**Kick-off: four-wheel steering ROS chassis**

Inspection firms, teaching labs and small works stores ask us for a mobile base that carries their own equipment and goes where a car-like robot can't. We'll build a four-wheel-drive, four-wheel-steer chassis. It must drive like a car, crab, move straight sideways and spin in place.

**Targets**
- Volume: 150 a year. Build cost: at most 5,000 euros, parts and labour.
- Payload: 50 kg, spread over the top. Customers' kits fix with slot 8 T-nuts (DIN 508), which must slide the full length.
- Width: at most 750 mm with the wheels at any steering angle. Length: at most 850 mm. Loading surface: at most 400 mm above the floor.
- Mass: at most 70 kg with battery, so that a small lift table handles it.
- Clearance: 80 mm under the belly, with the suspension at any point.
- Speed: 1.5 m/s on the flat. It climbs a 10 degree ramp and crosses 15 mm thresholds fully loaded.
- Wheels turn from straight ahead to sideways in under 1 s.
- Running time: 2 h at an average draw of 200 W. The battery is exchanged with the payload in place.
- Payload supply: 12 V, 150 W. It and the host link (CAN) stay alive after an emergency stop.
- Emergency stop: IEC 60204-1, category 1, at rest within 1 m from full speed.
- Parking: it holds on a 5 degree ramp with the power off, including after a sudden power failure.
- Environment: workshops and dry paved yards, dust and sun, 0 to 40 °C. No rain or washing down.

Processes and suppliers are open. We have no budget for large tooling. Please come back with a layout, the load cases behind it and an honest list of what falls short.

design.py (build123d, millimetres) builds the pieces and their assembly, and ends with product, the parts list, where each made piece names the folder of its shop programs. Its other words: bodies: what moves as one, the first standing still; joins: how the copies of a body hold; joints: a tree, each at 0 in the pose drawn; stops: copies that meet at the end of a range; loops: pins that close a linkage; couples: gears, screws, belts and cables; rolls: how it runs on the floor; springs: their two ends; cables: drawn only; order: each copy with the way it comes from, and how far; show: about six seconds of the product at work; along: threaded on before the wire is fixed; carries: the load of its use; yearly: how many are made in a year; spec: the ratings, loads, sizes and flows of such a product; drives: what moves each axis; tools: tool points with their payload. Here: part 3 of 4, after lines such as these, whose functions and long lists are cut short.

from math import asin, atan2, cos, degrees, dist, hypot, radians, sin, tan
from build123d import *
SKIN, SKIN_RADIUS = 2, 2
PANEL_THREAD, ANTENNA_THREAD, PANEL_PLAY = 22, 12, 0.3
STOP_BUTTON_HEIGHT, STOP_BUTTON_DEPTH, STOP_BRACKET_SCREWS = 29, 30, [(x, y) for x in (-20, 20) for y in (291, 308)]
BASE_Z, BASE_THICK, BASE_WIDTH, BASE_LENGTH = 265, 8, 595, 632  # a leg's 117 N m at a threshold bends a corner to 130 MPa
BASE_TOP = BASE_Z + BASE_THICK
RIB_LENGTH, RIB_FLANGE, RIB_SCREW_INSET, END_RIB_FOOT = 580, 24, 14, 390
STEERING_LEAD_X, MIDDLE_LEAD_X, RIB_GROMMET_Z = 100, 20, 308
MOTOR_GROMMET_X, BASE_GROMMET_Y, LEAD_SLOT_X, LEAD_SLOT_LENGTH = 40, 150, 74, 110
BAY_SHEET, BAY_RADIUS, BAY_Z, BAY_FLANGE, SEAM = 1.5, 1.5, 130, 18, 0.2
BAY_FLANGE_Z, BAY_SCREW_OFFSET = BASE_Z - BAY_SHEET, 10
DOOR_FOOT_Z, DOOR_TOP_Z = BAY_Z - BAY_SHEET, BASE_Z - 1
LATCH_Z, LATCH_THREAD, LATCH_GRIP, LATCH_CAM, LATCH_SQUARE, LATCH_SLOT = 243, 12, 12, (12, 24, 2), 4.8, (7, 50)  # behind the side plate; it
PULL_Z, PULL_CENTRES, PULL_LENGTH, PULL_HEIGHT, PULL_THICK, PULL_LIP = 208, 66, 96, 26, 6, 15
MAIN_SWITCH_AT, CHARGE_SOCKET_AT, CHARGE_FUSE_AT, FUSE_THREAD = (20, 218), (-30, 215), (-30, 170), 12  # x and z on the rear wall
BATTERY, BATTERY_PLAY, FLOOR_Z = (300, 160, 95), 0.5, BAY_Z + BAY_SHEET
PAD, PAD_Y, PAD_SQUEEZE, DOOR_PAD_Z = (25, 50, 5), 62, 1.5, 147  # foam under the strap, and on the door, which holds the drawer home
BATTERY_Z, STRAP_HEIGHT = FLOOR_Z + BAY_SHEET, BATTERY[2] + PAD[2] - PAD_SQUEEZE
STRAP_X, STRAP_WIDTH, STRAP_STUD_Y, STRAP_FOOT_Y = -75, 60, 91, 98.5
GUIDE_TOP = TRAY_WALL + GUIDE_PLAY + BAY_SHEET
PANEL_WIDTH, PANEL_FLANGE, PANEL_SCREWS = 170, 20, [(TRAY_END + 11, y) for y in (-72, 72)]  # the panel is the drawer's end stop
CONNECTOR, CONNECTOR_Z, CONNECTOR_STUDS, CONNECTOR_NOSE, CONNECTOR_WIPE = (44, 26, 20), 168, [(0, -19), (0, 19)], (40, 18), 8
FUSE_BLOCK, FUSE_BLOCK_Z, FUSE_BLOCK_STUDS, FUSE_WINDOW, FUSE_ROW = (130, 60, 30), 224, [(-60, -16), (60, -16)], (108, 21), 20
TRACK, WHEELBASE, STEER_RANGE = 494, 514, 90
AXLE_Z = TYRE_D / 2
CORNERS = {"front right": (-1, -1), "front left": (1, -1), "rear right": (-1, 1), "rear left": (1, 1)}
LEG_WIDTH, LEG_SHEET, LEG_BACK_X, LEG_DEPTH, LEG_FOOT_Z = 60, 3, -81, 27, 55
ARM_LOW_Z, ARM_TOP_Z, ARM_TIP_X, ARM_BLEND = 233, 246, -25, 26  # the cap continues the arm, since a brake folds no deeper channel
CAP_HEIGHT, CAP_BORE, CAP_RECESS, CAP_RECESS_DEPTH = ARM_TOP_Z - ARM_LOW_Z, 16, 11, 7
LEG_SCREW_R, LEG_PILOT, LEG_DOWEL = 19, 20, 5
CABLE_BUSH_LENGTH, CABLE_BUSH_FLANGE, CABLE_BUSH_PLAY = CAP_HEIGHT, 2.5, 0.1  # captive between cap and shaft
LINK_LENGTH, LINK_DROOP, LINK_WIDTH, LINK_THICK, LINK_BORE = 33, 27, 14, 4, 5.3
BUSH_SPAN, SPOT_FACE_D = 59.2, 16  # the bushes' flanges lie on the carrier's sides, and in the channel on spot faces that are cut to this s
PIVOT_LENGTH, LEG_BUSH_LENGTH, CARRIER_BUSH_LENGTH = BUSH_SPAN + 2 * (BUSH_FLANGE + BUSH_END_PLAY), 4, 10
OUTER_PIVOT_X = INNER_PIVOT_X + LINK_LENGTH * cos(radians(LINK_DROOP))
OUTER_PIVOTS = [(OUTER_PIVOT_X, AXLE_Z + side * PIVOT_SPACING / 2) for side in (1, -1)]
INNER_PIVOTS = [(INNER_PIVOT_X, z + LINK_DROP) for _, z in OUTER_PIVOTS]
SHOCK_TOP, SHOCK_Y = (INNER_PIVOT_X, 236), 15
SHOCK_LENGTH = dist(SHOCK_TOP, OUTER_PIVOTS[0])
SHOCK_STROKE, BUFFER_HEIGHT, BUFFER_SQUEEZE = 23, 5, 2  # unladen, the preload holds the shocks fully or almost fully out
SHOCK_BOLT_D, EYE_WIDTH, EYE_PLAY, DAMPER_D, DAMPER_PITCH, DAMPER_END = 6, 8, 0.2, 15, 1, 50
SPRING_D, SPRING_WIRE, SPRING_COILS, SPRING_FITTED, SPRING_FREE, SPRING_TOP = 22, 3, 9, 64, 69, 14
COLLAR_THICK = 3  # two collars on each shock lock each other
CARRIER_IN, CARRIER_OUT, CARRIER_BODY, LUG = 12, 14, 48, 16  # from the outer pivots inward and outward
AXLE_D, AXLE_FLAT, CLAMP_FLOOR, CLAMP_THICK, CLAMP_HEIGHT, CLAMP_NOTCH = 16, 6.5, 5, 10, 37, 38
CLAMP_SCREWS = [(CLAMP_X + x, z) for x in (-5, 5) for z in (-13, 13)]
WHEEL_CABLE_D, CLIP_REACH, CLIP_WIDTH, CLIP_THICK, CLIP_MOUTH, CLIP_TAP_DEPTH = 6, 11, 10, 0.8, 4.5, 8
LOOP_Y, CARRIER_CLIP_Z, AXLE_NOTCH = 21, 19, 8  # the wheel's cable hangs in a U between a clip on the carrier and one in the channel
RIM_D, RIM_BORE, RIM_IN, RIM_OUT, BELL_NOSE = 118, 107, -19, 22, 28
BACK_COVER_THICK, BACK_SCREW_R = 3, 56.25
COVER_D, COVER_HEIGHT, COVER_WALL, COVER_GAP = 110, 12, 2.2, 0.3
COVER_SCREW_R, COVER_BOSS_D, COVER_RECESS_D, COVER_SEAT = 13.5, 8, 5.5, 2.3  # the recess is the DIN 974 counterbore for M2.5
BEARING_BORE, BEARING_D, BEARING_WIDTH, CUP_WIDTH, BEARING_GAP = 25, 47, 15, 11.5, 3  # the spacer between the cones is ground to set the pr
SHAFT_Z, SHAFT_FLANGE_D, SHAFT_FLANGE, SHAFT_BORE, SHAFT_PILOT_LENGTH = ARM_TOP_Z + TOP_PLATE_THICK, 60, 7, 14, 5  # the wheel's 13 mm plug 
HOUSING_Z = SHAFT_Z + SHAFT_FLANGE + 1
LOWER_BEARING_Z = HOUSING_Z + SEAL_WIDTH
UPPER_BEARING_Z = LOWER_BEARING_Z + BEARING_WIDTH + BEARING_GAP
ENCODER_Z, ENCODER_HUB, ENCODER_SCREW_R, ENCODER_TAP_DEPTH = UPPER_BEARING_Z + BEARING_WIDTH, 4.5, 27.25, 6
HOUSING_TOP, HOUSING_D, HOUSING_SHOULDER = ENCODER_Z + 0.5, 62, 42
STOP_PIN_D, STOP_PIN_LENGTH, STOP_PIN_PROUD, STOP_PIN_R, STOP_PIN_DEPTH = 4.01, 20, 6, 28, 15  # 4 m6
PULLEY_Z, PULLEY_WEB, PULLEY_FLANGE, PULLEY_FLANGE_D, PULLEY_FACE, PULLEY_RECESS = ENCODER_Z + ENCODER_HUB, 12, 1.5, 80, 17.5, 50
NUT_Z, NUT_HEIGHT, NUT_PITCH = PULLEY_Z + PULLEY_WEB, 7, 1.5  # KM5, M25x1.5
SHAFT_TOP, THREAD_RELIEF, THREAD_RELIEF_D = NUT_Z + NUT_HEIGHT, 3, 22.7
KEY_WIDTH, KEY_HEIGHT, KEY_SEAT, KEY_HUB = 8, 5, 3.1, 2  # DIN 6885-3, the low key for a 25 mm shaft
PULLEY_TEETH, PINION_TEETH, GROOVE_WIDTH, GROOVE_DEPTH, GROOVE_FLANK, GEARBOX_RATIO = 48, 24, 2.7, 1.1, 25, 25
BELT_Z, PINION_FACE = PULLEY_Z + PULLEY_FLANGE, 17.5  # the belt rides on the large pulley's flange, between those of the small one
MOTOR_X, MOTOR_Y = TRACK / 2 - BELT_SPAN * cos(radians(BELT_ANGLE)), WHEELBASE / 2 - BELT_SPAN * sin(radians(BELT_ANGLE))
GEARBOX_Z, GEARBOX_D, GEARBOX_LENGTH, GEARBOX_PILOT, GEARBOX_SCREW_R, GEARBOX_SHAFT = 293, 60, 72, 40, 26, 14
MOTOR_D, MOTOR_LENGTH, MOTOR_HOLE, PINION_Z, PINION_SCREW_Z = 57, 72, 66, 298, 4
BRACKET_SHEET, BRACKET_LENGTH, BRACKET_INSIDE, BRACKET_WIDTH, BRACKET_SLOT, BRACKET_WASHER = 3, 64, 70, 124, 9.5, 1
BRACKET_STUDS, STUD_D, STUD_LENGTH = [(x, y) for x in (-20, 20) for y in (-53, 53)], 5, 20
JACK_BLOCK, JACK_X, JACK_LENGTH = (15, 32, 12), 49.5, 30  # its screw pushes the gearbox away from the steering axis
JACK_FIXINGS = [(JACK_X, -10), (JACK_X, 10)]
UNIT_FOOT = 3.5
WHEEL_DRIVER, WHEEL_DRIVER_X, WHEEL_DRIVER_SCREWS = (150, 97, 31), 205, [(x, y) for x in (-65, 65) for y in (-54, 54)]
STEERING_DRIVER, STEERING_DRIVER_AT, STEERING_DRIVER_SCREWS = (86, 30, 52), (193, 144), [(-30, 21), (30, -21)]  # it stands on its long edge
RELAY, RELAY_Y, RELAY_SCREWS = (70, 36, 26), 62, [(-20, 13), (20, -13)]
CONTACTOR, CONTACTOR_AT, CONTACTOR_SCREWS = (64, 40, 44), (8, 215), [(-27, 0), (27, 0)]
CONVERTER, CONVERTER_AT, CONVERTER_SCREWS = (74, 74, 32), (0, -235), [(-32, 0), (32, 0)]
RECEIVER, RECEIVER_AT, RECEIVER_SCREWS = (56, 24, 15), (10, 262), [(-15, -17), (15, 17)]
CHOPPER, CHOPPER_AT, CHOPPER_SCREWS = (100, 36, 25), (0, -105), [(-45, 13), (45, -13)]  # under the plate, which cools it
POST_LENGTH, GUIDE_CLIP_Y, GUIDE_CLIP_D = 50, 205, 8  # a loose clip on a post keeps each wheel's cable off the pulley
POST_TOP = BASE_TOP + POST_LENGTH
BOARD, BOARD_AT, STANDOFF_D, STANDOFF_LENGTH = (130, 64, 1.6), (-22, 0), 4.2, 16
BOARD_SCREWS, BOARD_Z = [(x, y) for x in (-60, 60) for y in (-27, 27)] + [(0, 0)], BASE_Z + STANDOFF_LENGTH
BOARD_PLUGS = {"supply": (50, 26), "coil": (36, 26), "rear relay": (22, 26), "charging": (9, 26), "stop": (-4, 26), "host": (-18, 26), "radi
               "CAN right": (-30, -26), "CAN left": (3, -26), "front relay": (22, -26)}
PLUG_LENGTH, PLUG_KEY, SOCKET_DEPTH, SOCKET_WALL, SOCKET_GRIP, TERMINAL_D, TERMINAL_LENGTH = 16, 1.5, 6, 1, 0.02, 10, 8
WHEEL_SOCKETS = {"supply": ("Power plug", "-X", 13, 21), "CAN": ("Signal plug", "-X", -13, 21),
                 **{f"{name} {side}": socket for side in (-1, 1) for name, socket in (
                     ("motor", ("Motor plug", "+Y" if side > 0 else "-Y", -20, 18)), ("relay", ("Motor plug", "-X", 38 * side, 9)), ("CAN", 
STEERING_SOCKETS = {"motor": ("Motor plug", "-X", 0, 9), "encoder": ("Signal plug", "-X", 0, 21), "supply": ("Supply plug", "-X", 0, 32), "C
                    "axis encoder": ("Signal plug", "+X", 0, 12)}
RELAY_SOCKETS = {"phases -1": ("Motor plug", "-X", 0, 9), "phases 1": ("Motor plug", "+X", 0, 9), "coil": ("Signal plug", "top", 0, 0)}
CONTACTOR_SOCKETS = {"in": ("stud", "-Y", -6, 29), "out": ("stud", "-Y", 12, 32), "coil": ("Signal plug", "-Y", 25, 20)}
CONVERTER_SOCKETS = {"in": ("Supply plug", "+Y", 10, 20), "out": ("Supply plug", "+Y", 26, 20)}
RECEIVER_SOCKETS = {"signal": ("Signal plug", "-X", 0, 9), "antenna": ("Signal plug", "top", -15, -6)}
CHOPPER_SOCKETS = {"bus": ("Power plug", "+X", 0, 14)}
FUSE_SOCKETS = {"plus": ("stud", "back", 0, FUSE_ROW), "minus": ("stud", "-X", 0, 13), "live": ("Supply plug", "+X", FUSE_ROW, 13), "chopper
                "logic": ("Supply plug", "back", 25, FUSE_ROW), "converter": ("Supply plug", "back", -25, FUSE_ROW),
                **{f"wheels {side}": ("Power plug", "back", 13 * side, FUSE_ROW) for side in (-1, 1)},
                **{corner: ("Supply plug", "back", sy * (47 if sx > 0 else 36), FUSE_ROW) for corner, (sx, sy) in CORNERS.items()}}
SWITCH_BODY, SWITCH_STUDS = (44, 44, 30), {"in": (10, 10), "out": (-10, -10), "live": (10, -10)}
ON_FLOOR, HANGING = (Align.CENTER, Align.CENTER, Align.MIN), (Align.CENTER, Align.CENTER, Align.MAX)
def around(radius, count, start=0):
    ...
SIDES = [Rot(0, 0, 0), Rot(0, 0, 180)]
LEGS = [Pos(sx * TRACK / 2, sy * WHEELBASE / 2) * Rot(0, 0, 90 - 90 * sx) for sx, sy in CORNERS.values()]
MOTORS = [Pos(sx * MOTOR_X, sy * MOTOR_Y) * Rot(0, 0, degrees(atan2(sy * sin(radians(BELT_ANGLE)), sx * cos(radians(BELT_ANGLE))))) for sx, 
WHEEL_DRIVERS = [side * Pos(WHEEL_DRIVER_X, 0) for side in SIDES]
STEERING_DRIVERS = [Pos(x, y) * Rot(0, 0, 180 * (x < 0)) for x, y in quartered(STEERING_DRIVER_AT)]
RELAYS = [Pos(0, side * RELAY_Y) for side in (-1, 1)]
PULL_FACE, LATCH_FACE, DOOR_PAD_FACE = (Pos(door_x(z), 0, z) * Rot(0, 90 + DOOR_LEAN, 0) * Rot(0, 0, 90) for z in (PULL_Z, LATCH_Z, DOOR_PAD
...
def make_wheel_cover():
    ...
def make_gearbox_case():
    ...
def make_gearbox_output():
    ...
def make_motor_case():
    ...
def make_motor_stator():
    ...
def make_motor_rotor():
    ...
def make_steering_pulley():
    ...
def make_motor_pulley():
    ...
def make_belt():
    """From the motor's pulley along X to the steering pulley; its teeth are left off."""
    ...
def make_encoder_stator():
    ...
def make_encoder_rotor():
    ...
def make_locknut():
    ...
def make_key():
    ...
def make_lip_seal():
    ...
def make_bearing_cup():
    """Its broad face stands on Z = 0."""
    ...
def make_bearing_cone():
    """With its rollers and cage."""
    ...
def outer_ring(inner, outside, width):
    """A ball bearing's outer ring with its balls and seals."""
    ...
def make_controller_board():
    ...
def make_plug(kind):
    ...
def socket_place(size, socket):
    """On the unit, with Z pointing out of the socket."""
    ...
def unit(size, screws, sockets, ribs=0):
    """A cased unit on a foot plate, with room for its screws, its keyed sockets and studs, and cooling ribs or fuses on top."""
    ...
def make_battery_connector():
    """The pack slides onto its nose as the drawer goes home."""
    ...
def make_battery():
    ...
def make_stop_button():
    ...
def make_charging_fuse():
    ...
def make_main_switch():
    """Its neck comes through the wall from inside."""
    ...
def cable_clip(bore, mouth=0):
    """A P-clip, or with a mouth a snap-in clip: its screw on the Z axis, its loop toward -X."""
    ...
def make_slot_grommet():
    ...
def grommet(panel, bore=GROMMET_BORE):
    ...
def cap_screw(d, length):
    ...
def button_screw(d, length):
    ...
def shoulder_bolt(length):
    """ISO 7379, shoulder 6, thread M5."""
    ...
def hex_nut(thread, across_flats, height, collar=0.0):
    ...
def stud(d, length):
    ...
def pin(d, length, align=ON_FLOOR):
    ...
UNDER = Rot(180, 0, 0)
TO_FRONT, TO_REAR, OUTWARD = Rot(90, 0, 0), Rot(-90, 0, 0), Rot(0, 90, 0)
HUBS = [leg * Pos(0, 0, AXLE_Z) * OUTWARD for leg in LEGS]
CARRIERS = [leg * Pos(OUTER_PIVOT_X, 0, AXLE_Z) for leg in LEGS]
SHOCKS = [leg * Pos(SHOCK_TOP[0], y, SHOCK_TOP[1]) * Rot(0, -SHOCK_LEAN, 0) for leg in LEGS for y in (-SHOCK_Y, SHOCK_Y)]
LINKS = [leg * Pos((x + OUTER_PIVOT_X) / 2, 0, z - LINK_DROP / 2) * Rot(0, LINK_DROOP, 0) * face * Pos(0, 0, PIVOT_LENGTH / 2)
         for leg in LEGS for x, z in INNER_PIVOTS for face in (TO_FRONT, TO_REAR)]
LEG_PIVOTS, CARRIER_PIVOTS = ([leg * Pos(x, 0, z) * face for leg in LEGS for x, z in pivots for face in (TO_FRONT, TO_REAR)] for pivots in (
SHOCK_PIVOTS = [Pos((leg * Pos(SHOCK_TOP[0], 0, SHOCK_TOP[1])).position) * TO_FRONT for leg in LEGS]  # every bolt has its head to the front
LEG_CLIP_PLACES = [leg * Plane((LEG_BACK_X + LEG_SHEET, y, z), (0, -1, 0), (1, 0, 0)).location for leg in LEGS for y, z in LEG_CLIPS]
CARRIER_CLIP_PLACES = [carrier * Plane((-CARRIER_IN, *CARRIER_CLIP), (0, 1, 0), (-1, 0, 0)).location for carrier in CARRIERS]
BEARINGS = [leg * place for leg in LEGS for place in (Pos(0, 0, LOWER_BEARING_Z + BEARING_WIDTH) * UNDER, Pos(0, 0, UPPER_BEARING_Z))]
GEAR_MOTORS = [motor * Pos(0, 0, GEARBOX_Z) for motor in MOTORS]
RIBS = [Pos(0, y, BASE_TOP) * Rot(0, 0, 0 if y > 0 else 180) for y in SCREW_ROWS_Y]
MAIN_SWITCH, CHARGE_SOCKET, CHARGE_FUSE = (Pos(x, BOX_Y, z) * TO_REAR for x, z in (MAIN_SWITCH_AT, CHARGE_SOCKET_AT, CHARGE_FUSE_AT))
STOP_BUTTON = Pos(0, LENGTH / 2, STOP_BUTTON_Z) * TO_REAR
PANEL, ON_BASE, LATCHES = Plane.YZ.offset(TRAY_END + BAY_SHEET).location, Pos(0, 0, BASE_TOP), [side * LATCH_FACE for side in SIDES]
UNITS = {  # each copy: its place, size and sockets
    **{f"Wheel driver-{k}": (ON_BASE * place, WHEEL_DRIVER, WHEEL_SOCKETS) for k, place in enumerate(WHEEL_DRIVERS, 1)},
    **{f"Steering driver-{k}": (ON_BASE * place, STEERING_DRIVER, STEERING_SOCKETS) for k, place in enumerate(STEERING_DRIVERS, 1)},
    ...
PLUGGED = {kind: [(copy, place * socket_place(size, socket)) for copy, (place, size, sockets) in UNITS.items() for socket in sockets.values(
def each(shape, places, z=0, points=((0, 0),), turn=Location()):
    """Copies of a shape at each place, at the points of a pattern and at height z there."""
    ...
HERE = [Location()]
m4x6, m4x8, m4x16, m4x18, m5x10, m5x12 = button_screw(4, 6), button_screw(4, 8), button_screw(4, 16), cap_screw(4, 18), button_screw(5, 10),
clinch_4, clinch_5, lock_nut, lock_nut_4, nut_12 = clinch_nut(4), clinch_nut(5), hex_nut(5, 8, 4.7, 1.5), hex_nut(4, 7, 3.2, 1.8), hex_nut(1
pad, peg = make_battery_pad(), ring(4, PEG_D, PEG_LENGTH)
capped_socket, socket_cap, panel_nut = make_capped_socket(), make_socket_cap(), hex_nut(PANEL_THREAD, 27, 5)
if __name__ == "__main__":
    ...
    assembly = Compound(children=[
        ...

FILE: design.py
        SIDES[0] * make_rear_box(),  # Rear box-1
        *each(m4x8, HERE, BAY_FLANGE_Z, BAY_SCREWS, UNDER),  # Bay screw
        *each(make_door(), SIDES),  # Door
        *each(make_fixed_leaf(), SIDES),  # Fixed leaf
        *each(make_door_leaf(), SIDES),  # Door leaf
        *each(m4x6, SIDES, DOOR_FOOT_Z - BAY_SHEET, DOOR_SCREWS, UNDER),  # Door screw
        *each(clinch_4, SIDES, BAY_Z, DOOR_SCREWS),  # Door nut
        *each(m4x8, SIDES, BAY_Z - BAY_SHEET, HINGE_SCREWS, UNDER),  # Hinge screw
        *each(make_latch_body(), LATCHES),  # Latch body
        *each(make_latch_stem(), LATCHES),  # Latch stem
        *each(make_latch_cam(), LATCHES),  # Latch cam
        *each(button_screw(3, 6), LATCHES, -LATCH_GRIP - LATCH_CAM[2], turn=UNDER),  # Latch screw
        *each(nut_12, LATCHES, -BAY_SHEET, turn=UNDER),  # Latch nut
        SIDES[1] * DOOR_PAD_FACE * Pos(0, 0, -BAY_SHEET) * Rot(0, 0, 90) * pad,  # Door pad-1
        *each(make_door_pull(), [side * PULL_FACE for side in SIDES]),  # Door pull
        *each(m5x10, [side * PULL_FACE for side in SIDES], PULL_THICK, around(PULL_CENTRES / 2, 2)),  # Pull screw
        *each(clinch_5, [side * PULL_FACE for side in SIDES], -BAY_SHEET, around(PULL_CENTRES / 2, 2), UNDER),  # Pull nut
        *each(make_tray_guide(), SIDES, FLOOR_Z),  # Tray guide
        *each(clinch_4, SIDES, FLOOR_Z + BAY_SHEET, GUIDE_NUTS),  # Guide nut
        *each(m4x6, HERE, BAY_Z, GUIDE_SCREWS, UNDER),  # Guide screw
        *each(peg, HERE, FLOOR_Z + GUIDE_TOP, OUT_STOPS, UNDER),  # Tray stop
        Pos(0, 0, FLOOR_Z) * make_battery_tray(),  # Battery tray-1
        *each(peg, HERE, FLOOR_Z, LOCATORS),  # Battery locator
        *each(stud(4, 10), HERE, FLOOR_Z, STRAP_STUDS),  # Strap stud
        Pos(0, 0, BATTERY_Z) * make_battery(),  # Battery-1
        Pos(STRAP_X, 0, BATTERY_Z) * make_battery_strap(),  # Battery strap-1
        *each(pad, HERE, BATTERY_Z + STRAP_HEIGHT, [(STRAP_X, -PAD_Y), (STRAP_X, PAD_Y)], Rot(0, 0, 90)),  # Battery pad
        *each(lock_nut_4, HERE, BATTERY_Z + BAY_SHEET, STRAP_STUDS),  # Strap nut
        Location() * make_fuse_panel(),  # Fuse panel-1
        *each(clinch_4, HERE, BASE_Z - BAY_SHEET, PANEL_SCREWS, UNDER),  # Fuse panel nut
        *each(clinch_4, HERE, FLOOR_Z + BAY_SHEET, PANEL_SCREWS),  # Fuse panel nut
        *each(m4x16, HERE, BASE_TOP, PANEL_SCREWS),  # Panel top screw
        *each(m4x6, HERE, BAY_Z, PANEL_SCREWS, UNDER),  # Panel foot screw
        *each(stud(4, 12), [PANEL], -BAY_SHEET, PANEL_STUDS),  # Panel stud
        *each(lock_nut_4, [PANEL], UNIT_FOOT, PANEL_STUDS),  # Unit nut
        PANEL * Pos(0, CONNECTOR_Z) * make_battery_connector(),  # Battery connector-1
        PANEL * Pos(0, FUSE_BLOCK_Z) * unit(FUSE_BLOCK, FUSE_BLOCK_STUDS, FUSE_SOCKETS, 9),  # Fuse block-1
        Location() * make_stop_bracket(),  # Stop bracket-1
        *each(m4x8, HERE, BASE_Z - SKIN, STOP_BRACKET_SCREWS, UNDER),  # Stop bracket screw
        STOP_BUTTON * make_stop_button(),  # Stop button-1
        MAIN_SWITCH * make_main_switch(),  # Main switch-1
        CHARGE_SOCKET * capped_socket,  # Charging socket-1
        CHARGE_SOCKET * socket_cap,  # Charging socket cap-1
        *each(panel_nut, [STOP_BUTTON * Pos(0, 0, -SKIN) * UNDER, MAIN_SWITCH, CHARGE_SOCKET * Pos(0, 0, -BAY_SHEET) * UNDER]),  # Panel nut
        CHARGE_FUSE * make_charging_fuse(),  # Charging fuse-1
        CHARGE_FUSE * Pos(0, 0, -BAY_SHEET) * UNDER * nut_12,  # Fuse nut-1

        *each(unit(WHEEL_DRIVER, WHEEL_DRIVER_SCREWS, WHEEL_SOCKETS, 12), WHEEL_DRIVERS, BASE_TOP),  # Wheel driver
        *each(unit(STEERING_DRIVER, STEERING_DRIVER_SCREWS, STEERING_SOCKETS, 7), STEERING_DRIVERS, BASE_TOP),  # Steering driver
        *each(unit(RELAY, RELAY_SCREWS, RELAY_SOCKETS), RELAYS, BASE_TOP),  # Brake relay

        Pos(*CONTACTOR_AT, BASE_TOP) * unit(CONTACTOR, CONTACTOR_SCREWS, CONTACTOR_SOCKETS),  # Contactor-1
        Pos(*CONVERTER_AT, BASE_TOP) * unit(CONVERTER, CONVERTER_SCREWS, CONVERTER_SOCKETS, 7),  # Payload converter-1
        Pos(*RECEIVER_AT, BASE_TOP) * unit(RECEIVER, RECEIVER_SCREWS, RECEIVER_SOCKETS),  # Radio receiver-1
        CHOPPER_PLACE * unit(CHOPPER, CHOPPER_SCREWS, CHOPPER_SOCKETS, 9),  # Brake chopper-1
        *each(button_screw(4, 10), HERE, BASE_TOP + UNIT_FOOT, UNIT_SCREWS),  # Unit screw
        *each(button_screw(4, 10), [CHOPPER_PLACE], UNIT_FOOT, CHOPPER_SCREWS),  # Chopper screw
        *each(make_plug("Power plug"), [place for _, place in PLUGGED["Power plug"]]),  # Power plug
        *each(make_plug("Motor plug"), [place for _, place in PLUGGED["Motor plug"]]),  # Motor plug
        *each(make_plug("Supply plug"), [place for _, place in PLUGGED["Supply plug"]]),  # Supply plug
        *each(make_plug("Signal plug"), [place for _, place in PLUGGED["Signal plug"]]),  # Signal plug
        *each(ring(3, STANDOFF_D, STANDOFF_LENGTH), HERE, BASE_Z, STANDOFFS),  # Standoff
        Pos(*BOARD_AT, BOARD_Z) * make_controller_board(),  # Controller board-1
        *each(button_screw(3, 6), HERE, BOARD_Z + BOARD[2], STANDOFFS),  # Board screw
        *each(grommet(BASE_THICK), HERE, BASE_Z, BASE_GROMMETS),  # Plate grommet
        *each(grommet(SKIN), RIBS[1:3], RIB_GROMMET_Z - BASE_TOP, [(x, RIB_SCREW_INSET) for x in RIB_GROMMETS_X], TO_FRONT),  # Rib grommet
        *each(grommet(SKIN), RIBS[3:], RIB_GROMMET_Z - BASE_TOP, [(0, RIB_SCREW_INSET)], TO_FRONT),  # Rib grommet
        *each(grommet(SKIN, 0), RIBS[:1], RIB_GROMMET_Z - BASE_TOP, [(0, RIB_SCREW_INSET)], TO_FRONT),  # Blind grommet
        Pos(LEAD_SLOT_X, 0, BASE_Z) * make_slot_grommet(),  # Slot grommet-1
        *each(hex_nut(4, 7, POST_LENGTH), POSTS, BASE_TOP),  # Cable post
        *each(m4x16, POSTS, BASE_Z, turn=UNDER),  # Post screw
        *each(cable_clip(GUIDE_CLIP_D), POSTS, POST_TOP),  # Cable clip
        *each(m4x8, POSTS, POST_TOP + 2 * CLIP_THICK),  # Clip screw

        *each(make_steering_housing(), LEGS),  # Steering housing
        *each(cap_screw(6, 20), LEGS, BASE_Z, HOUSING_SCREWS, UNDER),  # Housing screw
        *each(make_bearing_cup(), BEARINGS),  # Steering bearing outer
        *each(make_bearing_cone(), BEARINGS),  # Steering bearing inner
        *each(make_bearing_spacer(), LEGS, UPPER_BEARING_Z - BEARING_GAP),  # Bearing spacer
        *each(make_lip_seal(), LEGS, HOUSING_Z),  # Lip seal
        *each(pin(STOP_PIN_D, STOP_PIN_LENGTH), LEGS, HOUSING_Z - STOP_PIN_PROUD, [(STOP_PIN_R, 0)]),  # Stop pin
        *each(make_steering_shaft(), LEGS),  # Steering shaft
        *each(pin(LEG_DOWEL, 12), LEGS, SHAFT_Z - 6, [(LEG_SCREW_R, 0)]),  # Leg dowel
        *each(make_encoder_stator(), [Pos(x, y) * Rot(0, 0, 180 * (y > 0)) for x, y in STEERING_SEATS], HOUSING_TOP),  # Encoder stator
        *each(button_screw(2.5, 6), LEGS, HOUSING_TOP + 1.6, ENCODER_SCREWS),  # Encoder screw
        *each(make_encoder_rotor(), LEGS, ENCODER_Z),  # Encoder rotor
        *each(make_key(), LEGS, PULLEY_Z, [(BEARING_BORE / 2 - KEY_SEAT, 0)]),  # Key
        *each(make_steering_pulley(), LEGS, PULLEY_Z),  # Steering pulley
        *each(make_locknut(), LEGS, NUT_Z),  # Locknut
        *each(make_belt(), MOTORS, BELT_Z),  # Belt
        *each(make_motor_bracket(), MOTORS, BASE_TOP),  # Motor bracket
        *each(stud(STUD_D, STUD_LENGTH), MOTORS, BASE_Z, BRACKET_STUDS),  # Bracket stud
        *each(ring(5.3, 10, BRACKET_WASHER), MOTORS, BASE_TOP + BRACKET_SHEET, BRACKET_STUDS),  # Bracket washer
        *each(lock_nut, MOTORS, BASE_TOP + BRACKET_SHEET + BRACKET_WASHER, BRACKET_STUDS),  # Bracket nut
        *each(make_jack_block(), MOTORS, BASE_TOP, [(JACK_X, 0)]),  # Jack block
        *each(m4x18, MOTORS, BASE_TOP + JACK_BLOCK[2], JACK_FIXINGS),  # Block screw
        *each(pin(5, JACK_LENGTH, HANGING), MOTORS, BASE_TOP + JACK_BLOCK[2] / 2, [(GEARBOX_D / 2 + JACK_LENGTH, 0)], OUTWARD),  # Jack screw
        *each(make_gearbox_case(), GEAR_MOTORS),  # Gearbox case
        *each(make_gearbox_output(), GEAR_MOTORS),  # Gearbox output
        *each(make_motor_case(), GEAR_MOTORS),  # Steering motor case
        *each(make_motor_stator(), GEAR_MOTORS),  # Steering motor stator
        *each(make_motor_rotor(), GEAR_MOTORS),  # Steering motor rotor
        *each(m5x10, GEAR_MOTORS, BRACKET_SHEET, GEARBOX_SCREWS),  # Gearbox screw
        *each(make_motor_pulley(), MOTORS, PINION_Z),  # Motor pulley
        *each(pin(4, 6, HANGING), MOTORS, PINION_Z + PINION_SCREW_Z, [(0, -GEARBOX_SHAFT / 2 - 5.99)], TO_FRONT),  # Pulley set screw

        *each(make_leg_channel(), LEGS),  # Leg channel
        *each(make_leg_top_plate(), LEGS, ARM_TOP_Z),  # Leg top plate
        *each(make_leg_cap(), LEGS, ARM_LOW_Z),  # Leg cap
        *each(make_cable_bush(), LEGS, ARM_TOP_Z - CABLE_BUSH_LENGTH),  # Cable bush
        *each(cap_screw(6, 20), LEGS, ARM_LOW_Z + CAP_RECESS_DEPTH, LEG_SCREWS, UNDER),  # Leg screw
        *each(make_link(), LINKS),  # Link
        *each(flanged_bush(LEG_BUSH_LENGTH), LEG_PIVOTS, BUSH_SPAN / 2),  # Pivot bush
        *each(flanged_bush(CARRIER_BUSH_LENGTH), CARRIER_PIVOTS, BUSH_SPAN / 2),  # Carrier bush
        *each(make_pivot_pin(), [pivot for pair in zip(LEG_PIVOTS[::2], CARRIER_PIVOTS[::2]) for pivot in pair]),  # Pivot pin
        *each(m5x12, LEG_PIVOTS, PIVOT_LENGTH / 2 + LINK_THICK),  # Pivot bolt
        *each(m5x12, CARRIER_PIVOTS, PIVOT_LENGTH / 2 + LINK_THICK),  # Carrier bolt
        *each(stud(4, 8), LEG_CLIP_PLACES),  # Clip stud
        *each(cable_clip(WHEEL_CABLE_D, CLIP_MOUTH), LEG_CLIP_PLACES),  # Leg clip
        *each(lock_nut_4, LEG_CLIP_PLACES, 2 * CLIP_THICK),  # Clip nut
        *each(cable_clip(WHEEL_CABLE_D), CARRIER_CLIP_PLACES),  # Carrier clip
        *each(m4x8, CARRIER_CLIP_PLACES, 2 * CLIP_THICK),  # Carrier clip screw
        *each(shoulder_bolt(LEG_WIDTH), SHOCK_PIVOTS, LEG_WIDTH / 2),  # Shock bolt
        *each(lock_nut, SHOCK_PIVOTS, -LEG_WIDTH / 2, turn=UNDER),  # Shock nut
        *each(make_shock_saddle(), LEGS),  # Shock saddle
        *each(make_damper_body(), SHOCKS),  # Damper body
        *each(make_damper_rod(), SHOCKS),  # Damper rod
        *each(make_spring_cup(), SHOCKS),  # Spring cup
        *each(make_bump_buffer(), SHOCKS),  # Bump buffer
        *each(make_spring(), SHOCKS, -SPRING_TOP - SPRING_FITTED),  # Spring
        *each(make_preload_collar(), [shock * Pos(0, 0, z) for shock in SHOCKS for z in (0, COLLAR_THICK)], -SPRING_TOP),  # Preload collar
        *each(make_axle_carrier(), CARRIERS),  # Axle carrier
        *each(make_axle_clamp(), CARRIERS, 0, [(0, AXLE_FLAT + CLAMP_THICK / 2)]),  # Axle clamp
        *each(cap_screw(5, 20), [carrier * TO_REAR for carrier in CARRIERS], AXLE_FLAT + CLAMP_THICK, CLAMP_SCREWS),  # Clamp screw

        *each(make_hub_axle(), HUBS),  # Hub axle
        *each(make_hub_stator(), HUBS),  # Hub stator
        *each(make_hub_windings(), HUBS),  # Hub windings
        *each(make_hub_sensor_board(), HUBS),  # Hub sensor board
        *each(ring(17, 22.8, 10), HUBS, -20.5),  # Cover bearing inner
        *each(outer_ring(22.8, 35, 10), HUBS, -20.5),  # Cover bearing outer
        *each(ring(12, 17.1, 8), HUBS, 12),  # Bell bearing inner
        *each(outer_ring(17.1, 28, 8), HUBS, 12),  # Bell bearing outer
        *each(make_hub_magnet_ring(), HUBS),  # Hub magnet ring
        *each(make_hub_bell(), HUBS),  # Hub bell
        *each(make_hub_back_cover(), HUBS),  # Hub back cover
        *each(button_screw(3, 10), HUBS, RIM_IN - BACK_COVER_THICK, BACK_SCREWS, UNDER),  # Hub screw
        *each(make_tyre(), HUBS),  # Tyre
        *each(make_wheel_cover(), HUBS, RIM_OUT + COVER_GAP),  # Wheel cover
        *each(cap_screw(2.5, 8), HUBS, BELL_NOSE + COVER_SEAT, COVER_SCREWS),  # Cover screw
    ])

# ================================================================ Product
def named(name, count, first=1):
    return [f"{name}-{first + k}" for k in range(count)]


def of(corner, **counts):
    """The copies at one corner or side: each word is a piece, with how many of it a corner has."""
    return [copy for word, count in counts.items() for copy in named(word.replace("_", " "), count, corner * count + 1)]


def spot(place, x=0, y=0, z=0):
    return [round(v, 4) for v in (place * Pos(x, y, z)).position]


def way(place, x=0, y=0, z=0):
    return [round(v, 5) for v in (place * Pos(x, y, z)).position - place.position]


def made(name, material, finish, **more):
    return {name: {"folder": name.lower().replace(" ", "_"), "material": material, "finish": finish, **more}}


def bought(name, sold_as, finish, material, grams=None, threads=(), **more):
    return {name: {"bought": sold_as, "finish": finish, "material": material, **({"grams": grams} if grams else {}), **({"threads": list(threads)} if threads else {}), **more}}


def thread(male, d, pitch, start, end, at=(0, 0)):
    return {"male": male, "d": d, "pitch": pitch, "from": [*at, start], "to": [*at, end]}


def put(copies, direction, travel):
    return {"put": copies, "from": direction, "travel": travel}


def cable(d, finish, points, bodies=None):
    """A cable along the points, each corner bent to a little over three diameters. bodies: what carries each point, if not the frame."""
    points, radius = [Vector(*p) for p in points], 3.15 * d
    bodies, ways = bodies or ["frame"] * len(points), [(b - a).normalized() for a, b in zip(points, points[1:])]
    through = [(bodies[0], points[0], ways[0])]
    for body, corner, a, b in zip(bodies[1:], points[1:], ways, ways[1:]):
        half = radians(a.get_angle(b)) / 2
        reach = radius * tan(half)
        through += [(body, corner - a * reach, a), (body, corner + (b - a).normalized() * radius * (1 / cos(half) - 1), (a + b).normalized()), (body, corner + b * reach, b)]
    through.append((bodies[-1], points[-1], ways[-1]))
    return {"d": d, "finish": finish, "through": [[body, [round(v, 2) for v in p], [round(v, 3) for v in w]] for body, p, w in through]}


def out_of(copy, name, straight):
    """The end of a unit's plug or stud, and the point that its lead runs straight on to."""
    place, size, sockets = UNITS[copy]
    end = TERMINAL_LENGTH if sockets[name][0] == "stud" else PLUG_LENGTH
    return [spot(place * socket_place(size, sockets[name]), z=z) for z in (end, end + straight)]


def into(copy, name, straight):
    return out_of(copy, name, straight)[::-1]


def up_the_slot(name, z):
    """From a socket in the fuse block's back, over the battery and up through the base plate."""
    start, foot = out_of("Fuse block-1", name, 1)
    return [start, (LEAD_SLOT_X, *foot[1:]), (LEAD_SLOT_X, foot[1], z)]


def onto_board(plug, z):
    x, y = (a + b for a, b in zip(BOARD_AT, BOARD_PLUGS[plug]))
    return [(x, y, z), (x, y, BOARD_Z + BOARD[2])]


def link_swing(shock_length):
    """How far the links have swung up from the unladen stance when the shock has that length."""
    post = SHOCK_TOP[1] - INNER_PIVOTS[0][1]
    return round(degrees(asin((post ** 2 + LINK_LENGTH ** 2 - shock_length ** 2) / (2 * post * LINK_LENGTH))) + LINK_DROOP, 2)


UP, DOWN = [0, 0, 1], [0, 0, -1]
WHITE, PALE, BLACK, BLACK_ANODISED, RUBBER = "#f5f7fb paint", "#d9dde1 paint", "#17181a paint", "black anodised", "black rubber"
RED, GREY, VIOLET = "red rubber", "grey rubber", "violet rubber"
HUB_MOTOR = "6.5 inch hub servo motor 24 V 200 W, 6 N m rated, 18 N m peak, with encoder, honeycomb tyre and a lead rated for 360 degrees of twist a metre"
GEAR_MOTOR = "brushless servo gear motor 24 V 100 W 3000 rpm, with encoder and 25:1 planetary gearbox, frame 60"
DAMPER = "shock damper, 119 mm between eyes, stroke 26, body M15x1"
TAPER_BEARING, HINGE, LATCH = "taper roller bearing 32005 X, 25 x 47 x 15", "continuous hinge 44 x 245 x 1.5, stops at 90 degrees", "miniature quarter-turn cam latch M12, with detent and coin slot"
DATA_PLUG, POWER_PLUG = "circular panel socket M22, 4 pins, with dust cap", "capped circular panel socket M22, 2 pins, 12 V 15 A"
CHARGE_PLUG = "circular charging socket M22, 30 V 15 A, with a third pin for the drive interlock and a dust cap"
PANEL_NECK, SMALL_PANEL_NUT = [thread(True, PANEL_THREAD, 1, 0, -10)], ("panel nut M12x1", "nickel", "brass", 3, [thread(False, 12, 1, 0, 3)])
STAINLESS = ("Upper side screw", "Lower side screw", "Pull screw", "Rail screw", "Carrier bolt")
# Every screw that goes into a tapped hole has a nylon locking patch
STANDARD = {"CLINCH M4": ("Rib nut", "Deck nut", "Door nut", "Guide nut", "Fuse panel nut"), "CLINCH M5": ("Rail nut", "Pull nut"),
            "STANDOFF M3x16": ("Standoff",), "STANDOFF M4x10": ("Tray stop", "Battery locator"), "STUD M4x10": ("Strap stud",), "STUD M4x12": ("Panel stud",), "STUD M5x20": ("Bracket stud",),
            "ISO7380 M2.5x6": ("Encoder screw",), "ISO7380 M3x6": ("Board screw", "Latch screw"), "ISO7380 M4x6": ("Door screw", "Guide screw", "Panel foot screw"),
            "ISO7380 M4x8": ("Upper side screw", "Lower side screw", "Bay screw", "Hinge screw", "Stop bracket screw", "Clip screw", "Carrier clip screw"),
            "ISO7380 M4x10": ("Unit screw", "Chopper screw"), "ISO7380 M4x16": ("Rib screw", "Post screw", "Panel top screw"), "ISO7380 M5x10": ("Gearbox screw", "Pull screw", "Rail screw"),
            "ISO4762 M2.5x8": ("Cover screw",), "ISO4762 M4x18": ("Sill screw", "Block screw"), "ISO4762 M5x12": ("Pivot bolt", "Carrier bolt"), "ISO4762 M5x20": ("Clamp screw",),
            "ISO4762 M6x20": ("Housing screw", "Leg screw"), "ISO4026 M4x6": ("Pulley set screw",), "ISO4026 M5x30": ("Jack screw",), "ISO7089 M5": ("Bracket washer",),
            "ISO10511 M4": ("Strap nut", "Unit nut", "Clip nut"), "ISO7040 M5": ("Shock nut", "Bracket nut"), "ISO2338 5x12": ("Leg dowel",)}
pieces = {
    **made("Deck", "aluminium 5052-H32", WHITE), **made("Side plate", "aluminium 5052-H32", PALE), **made("Rail", "aluminium 6063-T6", "aluminium"),
    **made("Base plate", "aluminium 6061-T6", BLACK_ANODISED), **made("Sill bar", "aluminium 6061-T6", BLACK_ANODISED),
    **made("End rib", "aluminium 5052-H32", "aluminium"), **made("Middle rib", "aluminium 5052-H32", "aluminium"), **made("Stop bracket", "steel DC01", "#f2c200 paint"),
    **made("Battery tunnel", "steel DC01", BLACK), **made("Front box", "steel DC01", BLACK), **made("Rear box", "steel DC01", BLACK), **made("Door", "steel DC01", BLACK),
    **made("Door pull", "PA12", "black plastic"), **made("Battery tray", "galvanised steel DX51D", "zinc steel"), **made("Battery strap", "galvanised steel DX51D", "zinc steel"),
    **made("Tray guide", "galvanised steel DX51D", "zinc steel"), **made("Fuse panel", "galvanised steel DX51D", "zinc steel"),
    **made("Steering housing", "aluminium 6061-T6", BLACK_ANODISED),
    **made("Steering shaft", "steel C45", "blackened steel", threads=[thread(True, BEARING_BORE, NUT_PITCH, NUT_Z, SHAFT_TOP)]),
    **made("Bearing spacer", "free-cutting steel 11SMnPb30", "blackened steel"), **made("Motor bracket", "mild steel S235", "zinc steel"), **made("Jack block", "aluminium 6061-T6", "aluminium"),
    **made("Leg channel", "structural steel S355", BLACK), **made("Leg top plate", "structural steel S355", BLACK), **made("Leg cap", "aluminium 6061-T6", BLACK_ANODISED),
    **made("Cable bush", "acetal (POM)", "black plastic"), **made("Link", "aluminium 7075-T6", "aluminium"), **made("Pivot pin", "stainless steel 303", "stainless steel"),
    **made("Axle carrier", "aluminium 6061-T6", BLACK_ANODISED), **made("Axle clamp", "aluminium 6061-T6", BLACK_ANODISED), **made("Shock saddle", "PA12", "black plastic"),
    **made("Spring", "spring steel", "chrome"), **made("Preload collar", "aluminium 6061-T6", "aluminium", threads=[thread(False, DAMPER_D, DAMPER_PITCH, 0, COLLAR_THICK)]),
    **made("Wheel cover", "ASA", "#f2622a plastic"), **made("Controller board", "FR4", "green plastic"),

    **bought("Hub axle", HUB_MOTOR, "blackened steel", "steel", 90), **bought("Hub stator", HUB_MOTOR, "steel", "steel", 470), **bought("Hub windings", HUB_MOTOR, "copper", "copper", 300),
    **bought("Hub sensor board", HUB_MOTOR, "green plastic", "FR4", 6), **bought("Hub magnet ring", HUB_MOTOR, "nickel", "steel", 350),
    **bought("Cover bearing inner", HUB_MOTOR, "steel", "steel", 12), **bought("Cover bearing outer", HUB_MOTOR, "steel", "steel", 27),
    **bought("Bell bearing inner", HUB_MOTOR, "steel", "steel", 7), **bought("Bell bearing outer", HUB_MOTOR, "steel", "steel", 15),
    **bought("Hub bell", HUB_MOTOR, BLACK, "aluminium", 330, [thread(False, 2.5, 0.45, BELL_NOSE, BELL_NOSE - 6.5, at) for at in COVER_SCREWS]),
    **bought("Hub back cover", HUB_MOTOR, BLACK, "aluminium", 110), **bought("Hub screw", HUB_MOTOR, "steel", "steel", 0.8), **bought("Tyre", HUB_MOTOR, RUBBER, "rubber", 600),
    **bought("Gearbox case", GEAR_MOTOR, "aluminium", "steel", 620, [thread(False, 5, 0.8, 0, -10, at) for at in GEARBOX_SCREWS]), **bought("Gearbox output", GEAR_MOTOR, "steel", "steel", 380),
    **bought("Steering motor case", GEAR_MOTOR, BLACK, "aluminium", 180), **bought("Steering motor stator", GEAR_MOTOR, "copper", "steel", 370), **bought("Steering motor rotor", GEAR_MOTOR, "steel", "steel", 180),
    **bought("Motor pulley", "timing pulley AT5, 24 teeth, for a 16 mm belt, bore 14 with keyway", "aluminium", "aluminium", 50,
             [{"male": False, "d": 4, "pitch": 0.7, "from": [0, -14, PINION_SCREW_Z], "to": [0, -GEARBOX_SHAFT / 2, PINION_SCREW_Z]}]),
    **bought("Steering pulley", "timing pulley AT5, 48 teeth, for a 16 mm belt, bore 25 with keyway", "aluminium", "aluminium", 180),
    **bought("Belt", "high-power polyurethane timing belt 16 AT5/500, steel cords, 750 N on 11 teeth", RUBBER, "rubber", 28),
    **bought("Steering bearing outer", TAPER_BEARING, "steel", "bearing steel 100Cr6", 38), **bought("Steering bearing inner", TAPER_BEARING, "steel", "bearing steel 100Cr6", 75),
    **bought("Encoder stator", "inductive absolute ring encoder, 14 bit, 5 V: stator", "green plastic", "FR4", 10), **bought("Encoder rotor", "inductive absolute ring encoder, bore 25: target", "steel", "steel", 18),
    **bought("Locknut", "self-locking bearing nut KM5, M25x1.5", "steel", "steel", 28, [thread(False, BEARING_BORE, NUT_PITCH, 0, NUT_HEIGHT)]),
    **bought("Stop pin", "hardened dowel pin ISO 8734 4 m6 x 20", "steel", "bearing steel 100Cr6", 2),
    **bought("Key", "parallel key DIN 6885-3 8x5x12", "steel", "steel", 3.7), **bought("Lip seal", "shaft seal 30x47x5", RUBBER, "rubber NBR", 7),
    **bought("Damper body", DAMPER, "chrome", "steel", 38, [thread(True, DAMPER_D, DAMPER_PITCH, -7.5, -30)]), **bought("Damper rod", DAMPER, "chrome", "steel", 42),
    **bought("Bump buffer", "slit rubber bump buffer 9.5 x 5 x 5", RUBBER, "rubber", 0.3), **bought("Spring cup", "clip-on spring cup for a 22 mm spring and a 5 mm rod", "light grey plastic", "PA6", 1.5),
    **bought("Pivot bush", "self-lubricating polymer flanged bush 8 x 10 x 4, 80 MPa", "dark grey plastic", "PA6-GF30", 0.3),
    **bought("Carrier bush", "self-lubricating polymer flanged bush 8 x 10 x 10, 80 MPa", "dark grey plastic", "PA6-GF30", 0.6),
    **bought("Shock bolt", "shoulder screw ISO 7379 6x60, M5", "steel", "steel", 17, [thread(True, 5, 0.8, -LEG_WIDTH, -LEG_WIDTH - 9.5)]),
    **bought("Clip stud", "weld stud ISO 13918 PT M4 x 8", "steel", "steel", 0.8, [thread(True, 4, 0.7, 0, 8)]),
    **bought("Fixed leaf", HINGE, "blackened steel", "steel", 80), **bought("Door leaf", HINGE, "blackened steel", "steel", 75),
    **bought("Latch body", LATCH, "black plastic", "zinc", 8, [thread(True, LATCH_THREAD, 1, 0, 0.1 - LATCH_GRIP)]), **bought("Latch cam", LATCH, "zinc steel", "steel", 5),
    **bought("Latch stem", LATCH, "black plastic", "zinc", 5, [thread(False, 3, 0.5, 0.2 - LATCH_GRIP - LATCH_CAM[2], 8 - LATCH_GRIP - LATCH_CAM[2])]),

    **bought("Battery", "LiFePO4 battery pack 25.6 V 25 Ah, with protection board for 75 A and 150 A for 10 s, 100 A fuse, thermistor, and a blocking diode in its charging input", "#2456a4 plastic", "plastic", 6000),
    **bought("Battery connector", "floating blind-mate drawer connector, 2 x 150 A and 2 x 20 A", "black plastic", "plastic", 70),
    **bought("Wheel driver", "dual hub servo driver 24 V, 2 x 15 A rated, 2 x 30 A peak, CAN, with quick-stop input and phase taps", BLACK_ANODISED, "aluminium", 430),
    **bought("Steering driver", "brushless servo driver 24 V 10 A, 20 A peak, CAN, with quick-stop and absolute encoder inputs", BLACK_ANODISED, "aluminium", 140),
    **bought("Fuse block", "10-way blade fuse block with split plus bus and negative bus, 32 V 150 A", "dark grey plastic", "plastic", 220),
    **bought("Contactor", "DC contactor 150 A, coil 24 V 4 W, with a sense tap on its load side", "black plastic", "plastic", 210),
    **bought("Brake relay", "dynamic brake relay module for two motors, normally closed, 40 A, coils 24 V 3.2 W", "dark grey plastic", "plastic", 90),
    **bought("Brake chopper", "brake chopper 31 V with 1 ohm resistor, 100 W, 950 W for 2 s", "aluminium", "aluminium", 160),
    **bought("Payload converter", "DC converter 24 V to 12 V, 15 A", "aluminium", "aluminium", 280), **bought("Radio receiver", "2.4 GHz radio receiver, S.BUS, 5 V", "dark grey plastic", "plastic", 18),
    **bought("Power plug", "keyed latching plug, 2 x 60 A", "yellow plastic", "plastic", 7), **bought("Motor plug", "keyed latching hybrid plug, 3 x 30 A and signals", "orange plastic", "plastic", 4),
    **bought("Supply plug", "keyed latching plug, 2 x 20 A", "yellow plastic", "plastic", 2), **bought("Signal plug", "keyed latching signal plug, 3 A", "white plastic", "plastic", 1),
    **bought("Stop button", "latching emergency stop switch 22 mm, normally closed, 24 V 3 A", "red plastic", "plastic", 45, PANEL_NECK),
    **bought("Main switch", "battery isolator switch, 22 mm neck, 32 V 150 A", "black plastic", "plastic", 110, [thread(True, PANEL_THREAD, 1, -BAY_SHEET, 10 - BAY_SHEET)]),
    **bought("Charging fuse", "panel fuse holder M12x1 with a 15 A fuse, 32 V", "black plastic", "plastic", 8, [thread(True, FUSE_THREAD, 1, 0, -10)]),
    **bought("Data socket", DATA_PLUG, "black plastic", "plastic", 20, PANEL_NECK + [thread(True, 24, 1.5, 4.5, 14)]), **bought("Data socket cap", DATA_PLUG, "black plastic", "plastic", 5, [thread(False, 24, 1.5, 4.5, 15)]),
    **bought("Charging socket", CHARGE_PLUG, "black plastic", "plastic", 20, PANEL_NECK + [thread(True, 24, 1.5, 4.5, 14)]), **bought("Charging socket cap", CHARGE_PLUG, "black plastic", "plastic", 5, [thread(False, 24, 1.5, 4.5, 15)]),
    **bought("Power socket", POWER_PLUG, "black plastic", "plastic", 22, PANEL_NECK), **bought("Power socket ring", POWER_PLUG, "chrome", "zinc", 8),
    **bought("Antenna base", "TNC bulkhead antenna socket, M12x1", "nickel", "brass", 16, [thread(True, ANTENNA_THREAD, 1, 0, -10)]),
    **bought("Antenna nut", *SMALL_PANEL_NUT), **bought("Latch nut", *SMALL_PANEL_NUT), **bought("Fuse nut", *SMALL_PANEL_NUT),
    **bought("Panel nut", "panel nut M22x1", "nickel", "brass", 10, [thread(False, PANEL_THREAD, 1, 0, 5)]),
    **bought("Cable post", "hexagon spacer M4 x 50, female at both ends", "nickel", "brass", 12, [thread(False, 4, 0.7, 0, 10), thread(False, 4, 0.7, POST_LENGTH, POST_LENGTH - 10)]),
    **bought("Cable clip", "nylon P-clip for 8 mm cable, M4", "black plastic", "PA6", 0.6),
    **bought("Leg clip", "nylon snap-in clip for 6 mm cable, M4", "black plastic", "PA6", 0.5), **bought("Carrier clip", "nylon P-clip for 6 mm cable, M4", "black plastic", "PA6", 0.5),
    **bought("Battery pad", "self-adhesive EPDM foam pad 25 x 50 x 5", RUBBER, "foam", 1), **bought("Door pad", "self-adhesive EPDM foam pad 25 x 50 x 5", RUBBER, "foam", 1),
    **bought("Plate grommet", "rubber grommet 25 x 20, for 8 mm plate", RUBBER, "rubber", 4), **bought("Rib grommet", "rubber grommet 25 x 20, for 2 mm sheet", RUBBER, "rubber", 3),
    **bought("Blind grommet", "blind rubber grommet 25, for 2 mm sheet", RUBBER, "rubber", 4), **bought("Slot grommet", "oblong rubber grommet 115 x 25, for 8 mm plate", RUBBER, "rubber", 12),
    **{name: {"bought": standard, **({"finish": "stainless steel"} if name in STAINLESS else {})} for standard, names in STANDARD.items() for name in names},
}

bodies = {"frame": ["Base plate-1"]}
joins, joints, stops, loops, couples, springs, drives, cables = ([] for _ in range(8))
cartridges, legs, doors = [], [], []
SWING = [0, link_swing(SHOCK_LENGTH - SHOCK_STROKE)]

for k, (corner, (sx, sy)) in enumerate(CORNERS.items()):
    leg, motor, shocks = LEGS[k], MOTORS[k], SHOCKS[2 * k:2 * k + 2]
    n, out, roll, stroke = k + 1, way(leg, x=1), way(leg, y=-1), way(shocks[0], z=1)
    links, pins, leg_bushes, carrier_bushes = of(k, Link=4), of(k, Pivot_pin=4), of(k, Pivot_bush=4), of(k, Carrier_bush=4)
    leg_bolts, carrier_bolts = of(k, Pivot_bolt=4), of(k, Carrier_bolt=4)
    outers, inners = of(k, Steering_bearing_outer=2), of(k, Steering_bearing_inner=2)
    hub_fixed = of(k, Hub_axle=1, Hub_stator=1, Hub_windings=1, Hub_sensor_board=1, Cover_bearing_inner=1, Bell_bearing_inner=1)
    hub_turning = of(k, Hub_bell=1, Hub_magnet_ring=1, Hub_back_cover=1, Hub_screw=6, Cover_bearing_outer=1, Bell_bearing_outer=1, Tyre=1)
    bodies |= {
        f"{corner} leg": of(k, Leg_channel=1, Leg_top_plate=1, Leg_cap=1, Cable_bush=1, Leg_screw=4, Leg_dowel=1, Steering_shaft=1, Bearing_spacer=1, Encoder_rotor=1, Key=1, Steering_pulley=1, Locknut=1,
                            Shock_bolt=1, Shock_nut=1, Shock_saddle=1, Spring=2, Clip_stud=2, Leg_clip=2, Clip_nut=2) + inners + leg_bushes,
        f"{corner} upper links": links[:2] + pins[:2] + leg_bolts[:2] + carrier_bolts[:2],
        f"{corner} lower links": links[2:] + pins[2:] + leg_bolts[2:] + carrier_bolts[2:],
        f"{corner} carrier": of(k, Axle_carrier=1, Axle_clamp=1, Clamp_screw=4, Carrier_clip=1, Carrier_clip_screw=1) + carrier_bushes + hub_fixed,
        f"{corner} wheel": hub_turning + of(k, Wheel_cover=1, Cover_screw=3),
        **{f"{corner} damper {i + 1}": of(2 * k + i, Damper_body=1, Preload_collar=2) for i in range(2)},
        **{f"{corner} rod {i + 1}": of(2 * k + i, Damper_rod=1, Spring_cup=1, Bump_buffer=1) for i in range(2)},
        f"{corner} pulley": of(k, Gearbox_output=1, Motor_pulley=1, Pulley_set_screw=1),
        f"{corner} rotor": of(k, Steering_motor_rotor=1)}
    at = lambda xz: spot(leg, xz[0], 0, xz[1])
    hinge = lambda name, on, moves, point, axis, **more: {"name": f"{corner} {name}", "type": "hinge", "on": on if on == "frame" else f"{corner} {on}", "moves": f"{corner} {moves}", "at": point, "axis": axis, **more}
    joints += [
        hinge("steering", "frame", "leg", spot(leg, z=LOWER_BEARING_Z), UP, range=[-STEER_RANGE, STEER_RANGE]),
        hinge("suspension", "leg", "upper links", at(INNER_PIVOTS[0]), roll, range=SWING, holds_by=of(2 * k, Spring=1, Spring_cup=1)),
        hinge("lower pivot", "leg", "lower links", at(INNER_PIVOTS[1]), roll),
        hinge("carrier pivot", "upper links", "carrier", at(OUTER_PIVOTS[0]), roll),
        hinge("drive", "carrier", "wheel", spot(leg, z=AXLE_Z), [1, 0, 0]),
        hinge("gearbox", "frame", "pulley", spot(motor, z=GEARBOX_Z), UP),
        hinge("motor", "frame", "rotor", spot(motor, z=GEARBOX_Z - GEARBOX_LENGTH), UP)]
    loops.append({"between": [f"{corner} lower links", f"{corner} carrier"], "at": at(OUTER_PIVOTS[1]), "axis": roll})
    for i, shock in enumerate(shocks, 1):
        damper, rod = f"{corner} damper {i}", f"{corner} rod {i}"
        joints += [hinge(f"shock eye {i}", "leg", f"damper {i}", spot(shock), roll), {"name": f"{corner} stroke {i}", "type": "slide", "on": damper, "moves": rod, "at": spot(shock), "axis": stroke}]
        loops.append({"between": [rod, f"{corner} upper links"], "at": spot(shock, z=-SHOCK_LENGTH), "axis": roll})
        springs.append({"copy": f"Spring-{2 * k + i}", "from": [damper, spot(shock, z=-SPRING_TOP)], "to": [rod, spot(shock, z=-SPRING_TOP - SPRING_FITTED)]})
        joins += [[f"{name}-{2 * k + i}", f"Damper rod-{2 * k + i}", "snap"] for name in ("Spring cup", "Bump buffer")]
    # The pistons end the droop. In bump the rubber buffers take the last 2 mm before the cups' rims meet the damper bodies.
    stops += [{"joint": f"{corner} suspension", "at": SWING[0], "between": [f"Damper rod-{2 * n}", f"Damper body-{2 * n}"]},
              {"joint": f"{corner} suspension", "at": SWING[1], "between": [f"Spring cup-{2 * n}", f"Damper body-{2 * n}"]}]
    couples += [{"follows": f"{corner} gearbox", "drive": f"{corner} steering", "between": [f"Motor pulley-{n}", f"Steering pulley-{n}"], "belt": f"Belt-{n}"},
                {"follows": f"{corner} motor", "drive": f"{corner} gearbox", "ratio": GEARBOX_RATIO, "between": [f"Steering motor rotor-{n}", f"Gearbox output-{n}"], "unit": True}]
    # Steering: 0.32 N m x 25 x 2 x 0.88 = 14 N m. The driver limits the peak to 25 N m, which is 654 N in a belt rated 750 N. Wheel: direct drive, 200 rpm.
    drives += [{"joint": f"{corner} steering", "by": [f"Steering motor stator-{n}", f"Steering motor rotor-{n}"], "rated": 14, "peak": 25, "speed": 180, "brake": False},
               {"joint": f"{corner} drive", "by": [f"Hub stator-{n}", f"Hub magnet ring-{n}"], "rated": 6, "peak": 18, "speed": 1200, "brake": False}]
    joins += [[copy, f"Steering housing-{n}", "press"] for copy in outers + of(k, Lip_seal=1, Stop_pin=1)]
    joins += [[copy, f"Steering shaft-{n}", "press"] for copy in inners + of(k, Leg_dowel=1)]
    joins += [[bush, f"Leg channel-{n}", "press"] for bush in leg_bushes] + [[bush, f"Axle carrier-{n}", "press"] for bush in carrier_bushes]
    joins += [[f"Leg channel-{n}", f"Leg top plate-{n}", "weld"], [f"Axle clamp-{n}", f"Hub axle-{n}", "clamp"]]  # MAG fillet inside the channel
    joins += [[copy, f"Leg channel-{n}", "weld"] for copy in of(k, Clip_stud=2)]

    cartridges += [
        {"group": f"{corner} cartridge", "steps": [
            {"put": of(k, Steering_housing=1)}, put(outers[:1], DOWN, 25), put(outers[1:], UP, 20), put(inners[:1], DOWN, 25), put(of(k, Lip_seal=1, Stop_pin=1), DOWN, 25),
            put(of(k, Steering_shaft=1), DOWN, 75), put(of(k, Bearing_spacer=1), UP, 45), put(inners[1:], UP, 45), put(of(k, Leg_dowel=1), DOWN, 15), put(of(k, Encoder_stator=1), UP, 35),
            put(of(k, Encoder_screw=2), UP, 20), put(of(k, Encoder_rotor=1), UP, 30), put(of(k, Key=1), UP, 25), put(of(k, Steering_pulley=1), UP, 25), put(of(k, Locknut=1), UP, 20)]},
        put([f"@{corner} cartridge"], UP, 70), put(of(k, Housing_screw=6), DOWN, 30),
        {"group": f"{corner} jack", "steps": [{"put": of(k, Jack_block=1)}, put(of(k, Jack_screw=1), way(motor, x=1), 35)]},
        put([f"@{corner} jack"], UP, 60), put(of(k, Block_screw=2), UP, 25),
        {"group": f"{corner} steering drive", "steps": [
            {"put": of(k, Gearbox_case=1, Gearbox_output=1, Steering_motor_case=1, Steering_motor_stator=1, Steering_motor_rotor=1)}, put(of(k, Motor_bracket=1), UP, 60),
            put(of(k, Gearbox_screw=4), UP, 20), put(of(k, Motor_pulley=1), UP, 40), put(of(k, Pulley_set_screw=1), way(motor, y=-1), 15)]},
        put([f"@{corner} steering drive"], UP, 190), put(of(k, Bracket_washer=4), UP, 15), put(of(k, Bracket_nut=4), UP, 20),
        {"put": of(k, Belt=1), "in_place": "wound"}]  # the endless belt is laid on with the bracket slid inward, and then tensioned by the jack screw
    for i in range(2):
        legs.append({"group": f"{corner} shock {i + 1}", "steps": [
            {"put": [f"{name}-{2 * k + i + 1}" for name in ("Damper body", "Damper rod")]}, put(of(2 * k + i, Spring_cup=1), way(shocks[i], x=-1), 25),
            {"put": of(2 * k + i, Bump_buffer=1), "path": [way(shocks[i], z=5), way(shocks[i], x=-20)]},
            put([f"Spring-{2 * k + i + 1}"], stroke, 90), *[put([collar], stroke, 25) for collar in of(2 * k + i, Preload_collar=2)]]})
    front, rear = roll, way(leg, y=1)
    # The channel lies on its back, and the saddle seats the shocks' eyes for their bolt. The wheel comes with its carrier; its cable is threaded up the leg and pressed into the clips.
    # One link with its two pins goes in as a fork, and the second link closes the frame.
    legs += [
        {"group": f"{corner} leg", "steps": [
            {"put": of(k, Leg_channel=1)}, put(of(k, Leg_top_plate=1), UP, 15), put(of(k, Clip_stud=2), out, 40), put(leg_bushes[::2], front, 8), put(leg_bushes[1::2], rear, 8),
            put(of(k, Leg_clip=2), out, 40), put(of(k, Clip_nut=2), out, 40), put(of(k, Shock_saddle=1), out, 120), put([f"@{corner} shock 1"], out, 110), put([f"@{corner} shock 2"], out, 110),
            put(of(k, Shock_bolt=1), [0, -1, 0], 75), put(of(k, Shock_nut=1), [0, 1, 0], 15)]},
        {"group": f"{corner} cap", "steps": [{"put": of(k, Leg_cap=1)}, put(of(k, Cable_bush=1), UP, 18)]},
        put([f"@{corner} leg"], DOWN, 20), put([f"@{corner} cap"], DOWN, 20), put(of(k, Leg_screw=4), DOWN, 30),
        {"group": f"{corner} wheel", "steps": [
            {"put": of(k, Axle_carrier=1)}, put(carrier_bushes[::2], front, 12), put(carrier_bushes[1::2], rear, 12), put(hub_fixed + hub_turning, out, 60), put(of(k, Axle_clamp=1), rear, 90),
            put(of(k, Clamp_screw=4), rear, 100), put(of(k, Carrier_clip=1), way(leg, x=-1), 10), put(of(k, Carrier_clip_screw=1), way(leg, x=-1), 15),
            put(of(k, Wheel_cover=1), out, 20), put(of(k, Cover_screw=3), out, 15)]},
        put([f"@{corner} wheel"], DOWN, 130)]
    for i in (0, 2):
        legs += [{"group": f"{corner} fork {i // 2 + 1}", "steps": [{"put": [links[i]]}, put(pins[i:i + 2], rear, 10), put([leg_bolts[i], carrier_bolts[i]], front, 20)]},
                 put([f"@{corner} fork {i // 2 + 1}"], front, 125), put([links[i + 1]], rear, 60), put([leg_bolts[i + 1], carrier_bolts[i + 1]], rear, 70)]

    # The wheel's cable leaves the axle, is clipped to the carrier and hangs in a U, whose ends slide past each other as the wheel rises. It runs up the channel's back, behind pins and springs,
    # crosses above the working coils, loops under the arm and rises through the shaft. From the upper clip to its plug it lies loose: a quarter turn twists 0.46 m, 200 of the 360 degrees a metre that it bears.
    mirrored = lambda *points: [(sx * x, sy * y, z) for x, y, z in points]
    x, y, over, back = TRACK / 2, WHEELBASE / 2, POST_TOP + CLIP_THICK + GUIDE_CLIP_D / 2, LEG_BACK_X + LEG_SHEET + CLIP_THICK + WHEEL_CABLE_D / 2
    clipped = OUTER_PIVOT_X - CARRIER_IN - CLIP_THICK - WHEEL_CABLE_D / 2
    on_carrier = [(-8, 0, AXLE_Z), (-57, 0, AXLE_Z), (-57, 19, 104), (-56, 19, 131), (clipped, -LOOP_Y, 131), (clipped, -LOOP_Y, 77)]
    on_leg = [(back, LOOP_Y, 77), (back, LOOP_Y, 152), (back, 0, 172), (back, 0, 243), (-25, 0, 209), (12, 0, 205), (0, 0, 240)]
    wheel_driver, steering_driver, side = f"Wheel driver-{1 + (sx < 0)}", f"Steering driver-{n}", sx * sy
    cables.append(cable(WHEEL_CABLE_D, RUBBER, [spot(leg, *p) for p in on_carrier + on_leg] + mirrored((x, y + 3.3, over + 1.6), (x, GUIDE_CLIP_Y - 12, over), (x, 135, RIB_GROMMET_Z), (x, 86, RIB_GROMMET_Z))
                        + into(wheel_driver, f"motor {side}", 21), [f"{corner} carrier"] * len(on_carrier) + [f"{corner} leg"] * len(on_leg) + ["frame"] * 6))
    for d, name, low, hole_x in ((6, "motor", 180, MOTOR_GROMMET_X), (4, "encoder", 157, MOTOR_GROMMET_X - 6)):  # steering motor
        share, plug = MOTOR_D / 2 / dist((MOTOR_X, MOTOR_Y), (hole_x, BASE_GROMMET_Y)), into(steering_driver, name, 30)
        start = (MOTOR_X + (hole_x - MOTOR_X) * share, MOTOR_Y + (BASE_GROMMET_Y - MOTOR_Y) * share, low)
        cables.append(cable(d, RUBBER, mirrored(start, (hole_x, BASE_GROMMET_Y, low), (hole_x, BASE_GROMMET_Y, plug[0][2])) + plug))
    across = mirrored((STEERING_LEAD_X, 80, 305)) if sx > 0 else mirrored((50, 36, 319), (STEERING_LEAD_X, 92, 305))
    cables += [
        cable(3, GREY, mirrored((x, y - 46, 297), (x, 190, 297), (x + 17, 170, 285)) + into(steering_driver, "axis encoder", 12)),
        cable(4, RED, up_the_slot(corner, 305 if sx > 0 else 319) + across + into(steering_driver, "supply", 34)),
        cable(4, VIOLET, out_of(wheel_driver, f"CAN {side}", 14) + mirrored((STEERING_LEAD_X, 75, 315)) + into(steering_driver, "CAN", 34)),
        cable(6, RUBBER, out_of(wheel_driver, f"relay {side}", 10) + into(f"Brake relay-{1 + (sy > 0)}", f"phases {sx}", 35))]

switch = {name: [spot(MAIN_SWITCH, *at, z=-BAY_SHEET - SWITCH_BODY[2] - TERMINAL_LENGTH - more) for more in (0, 20)] for name, at in SWITCH_STUDS.items()}
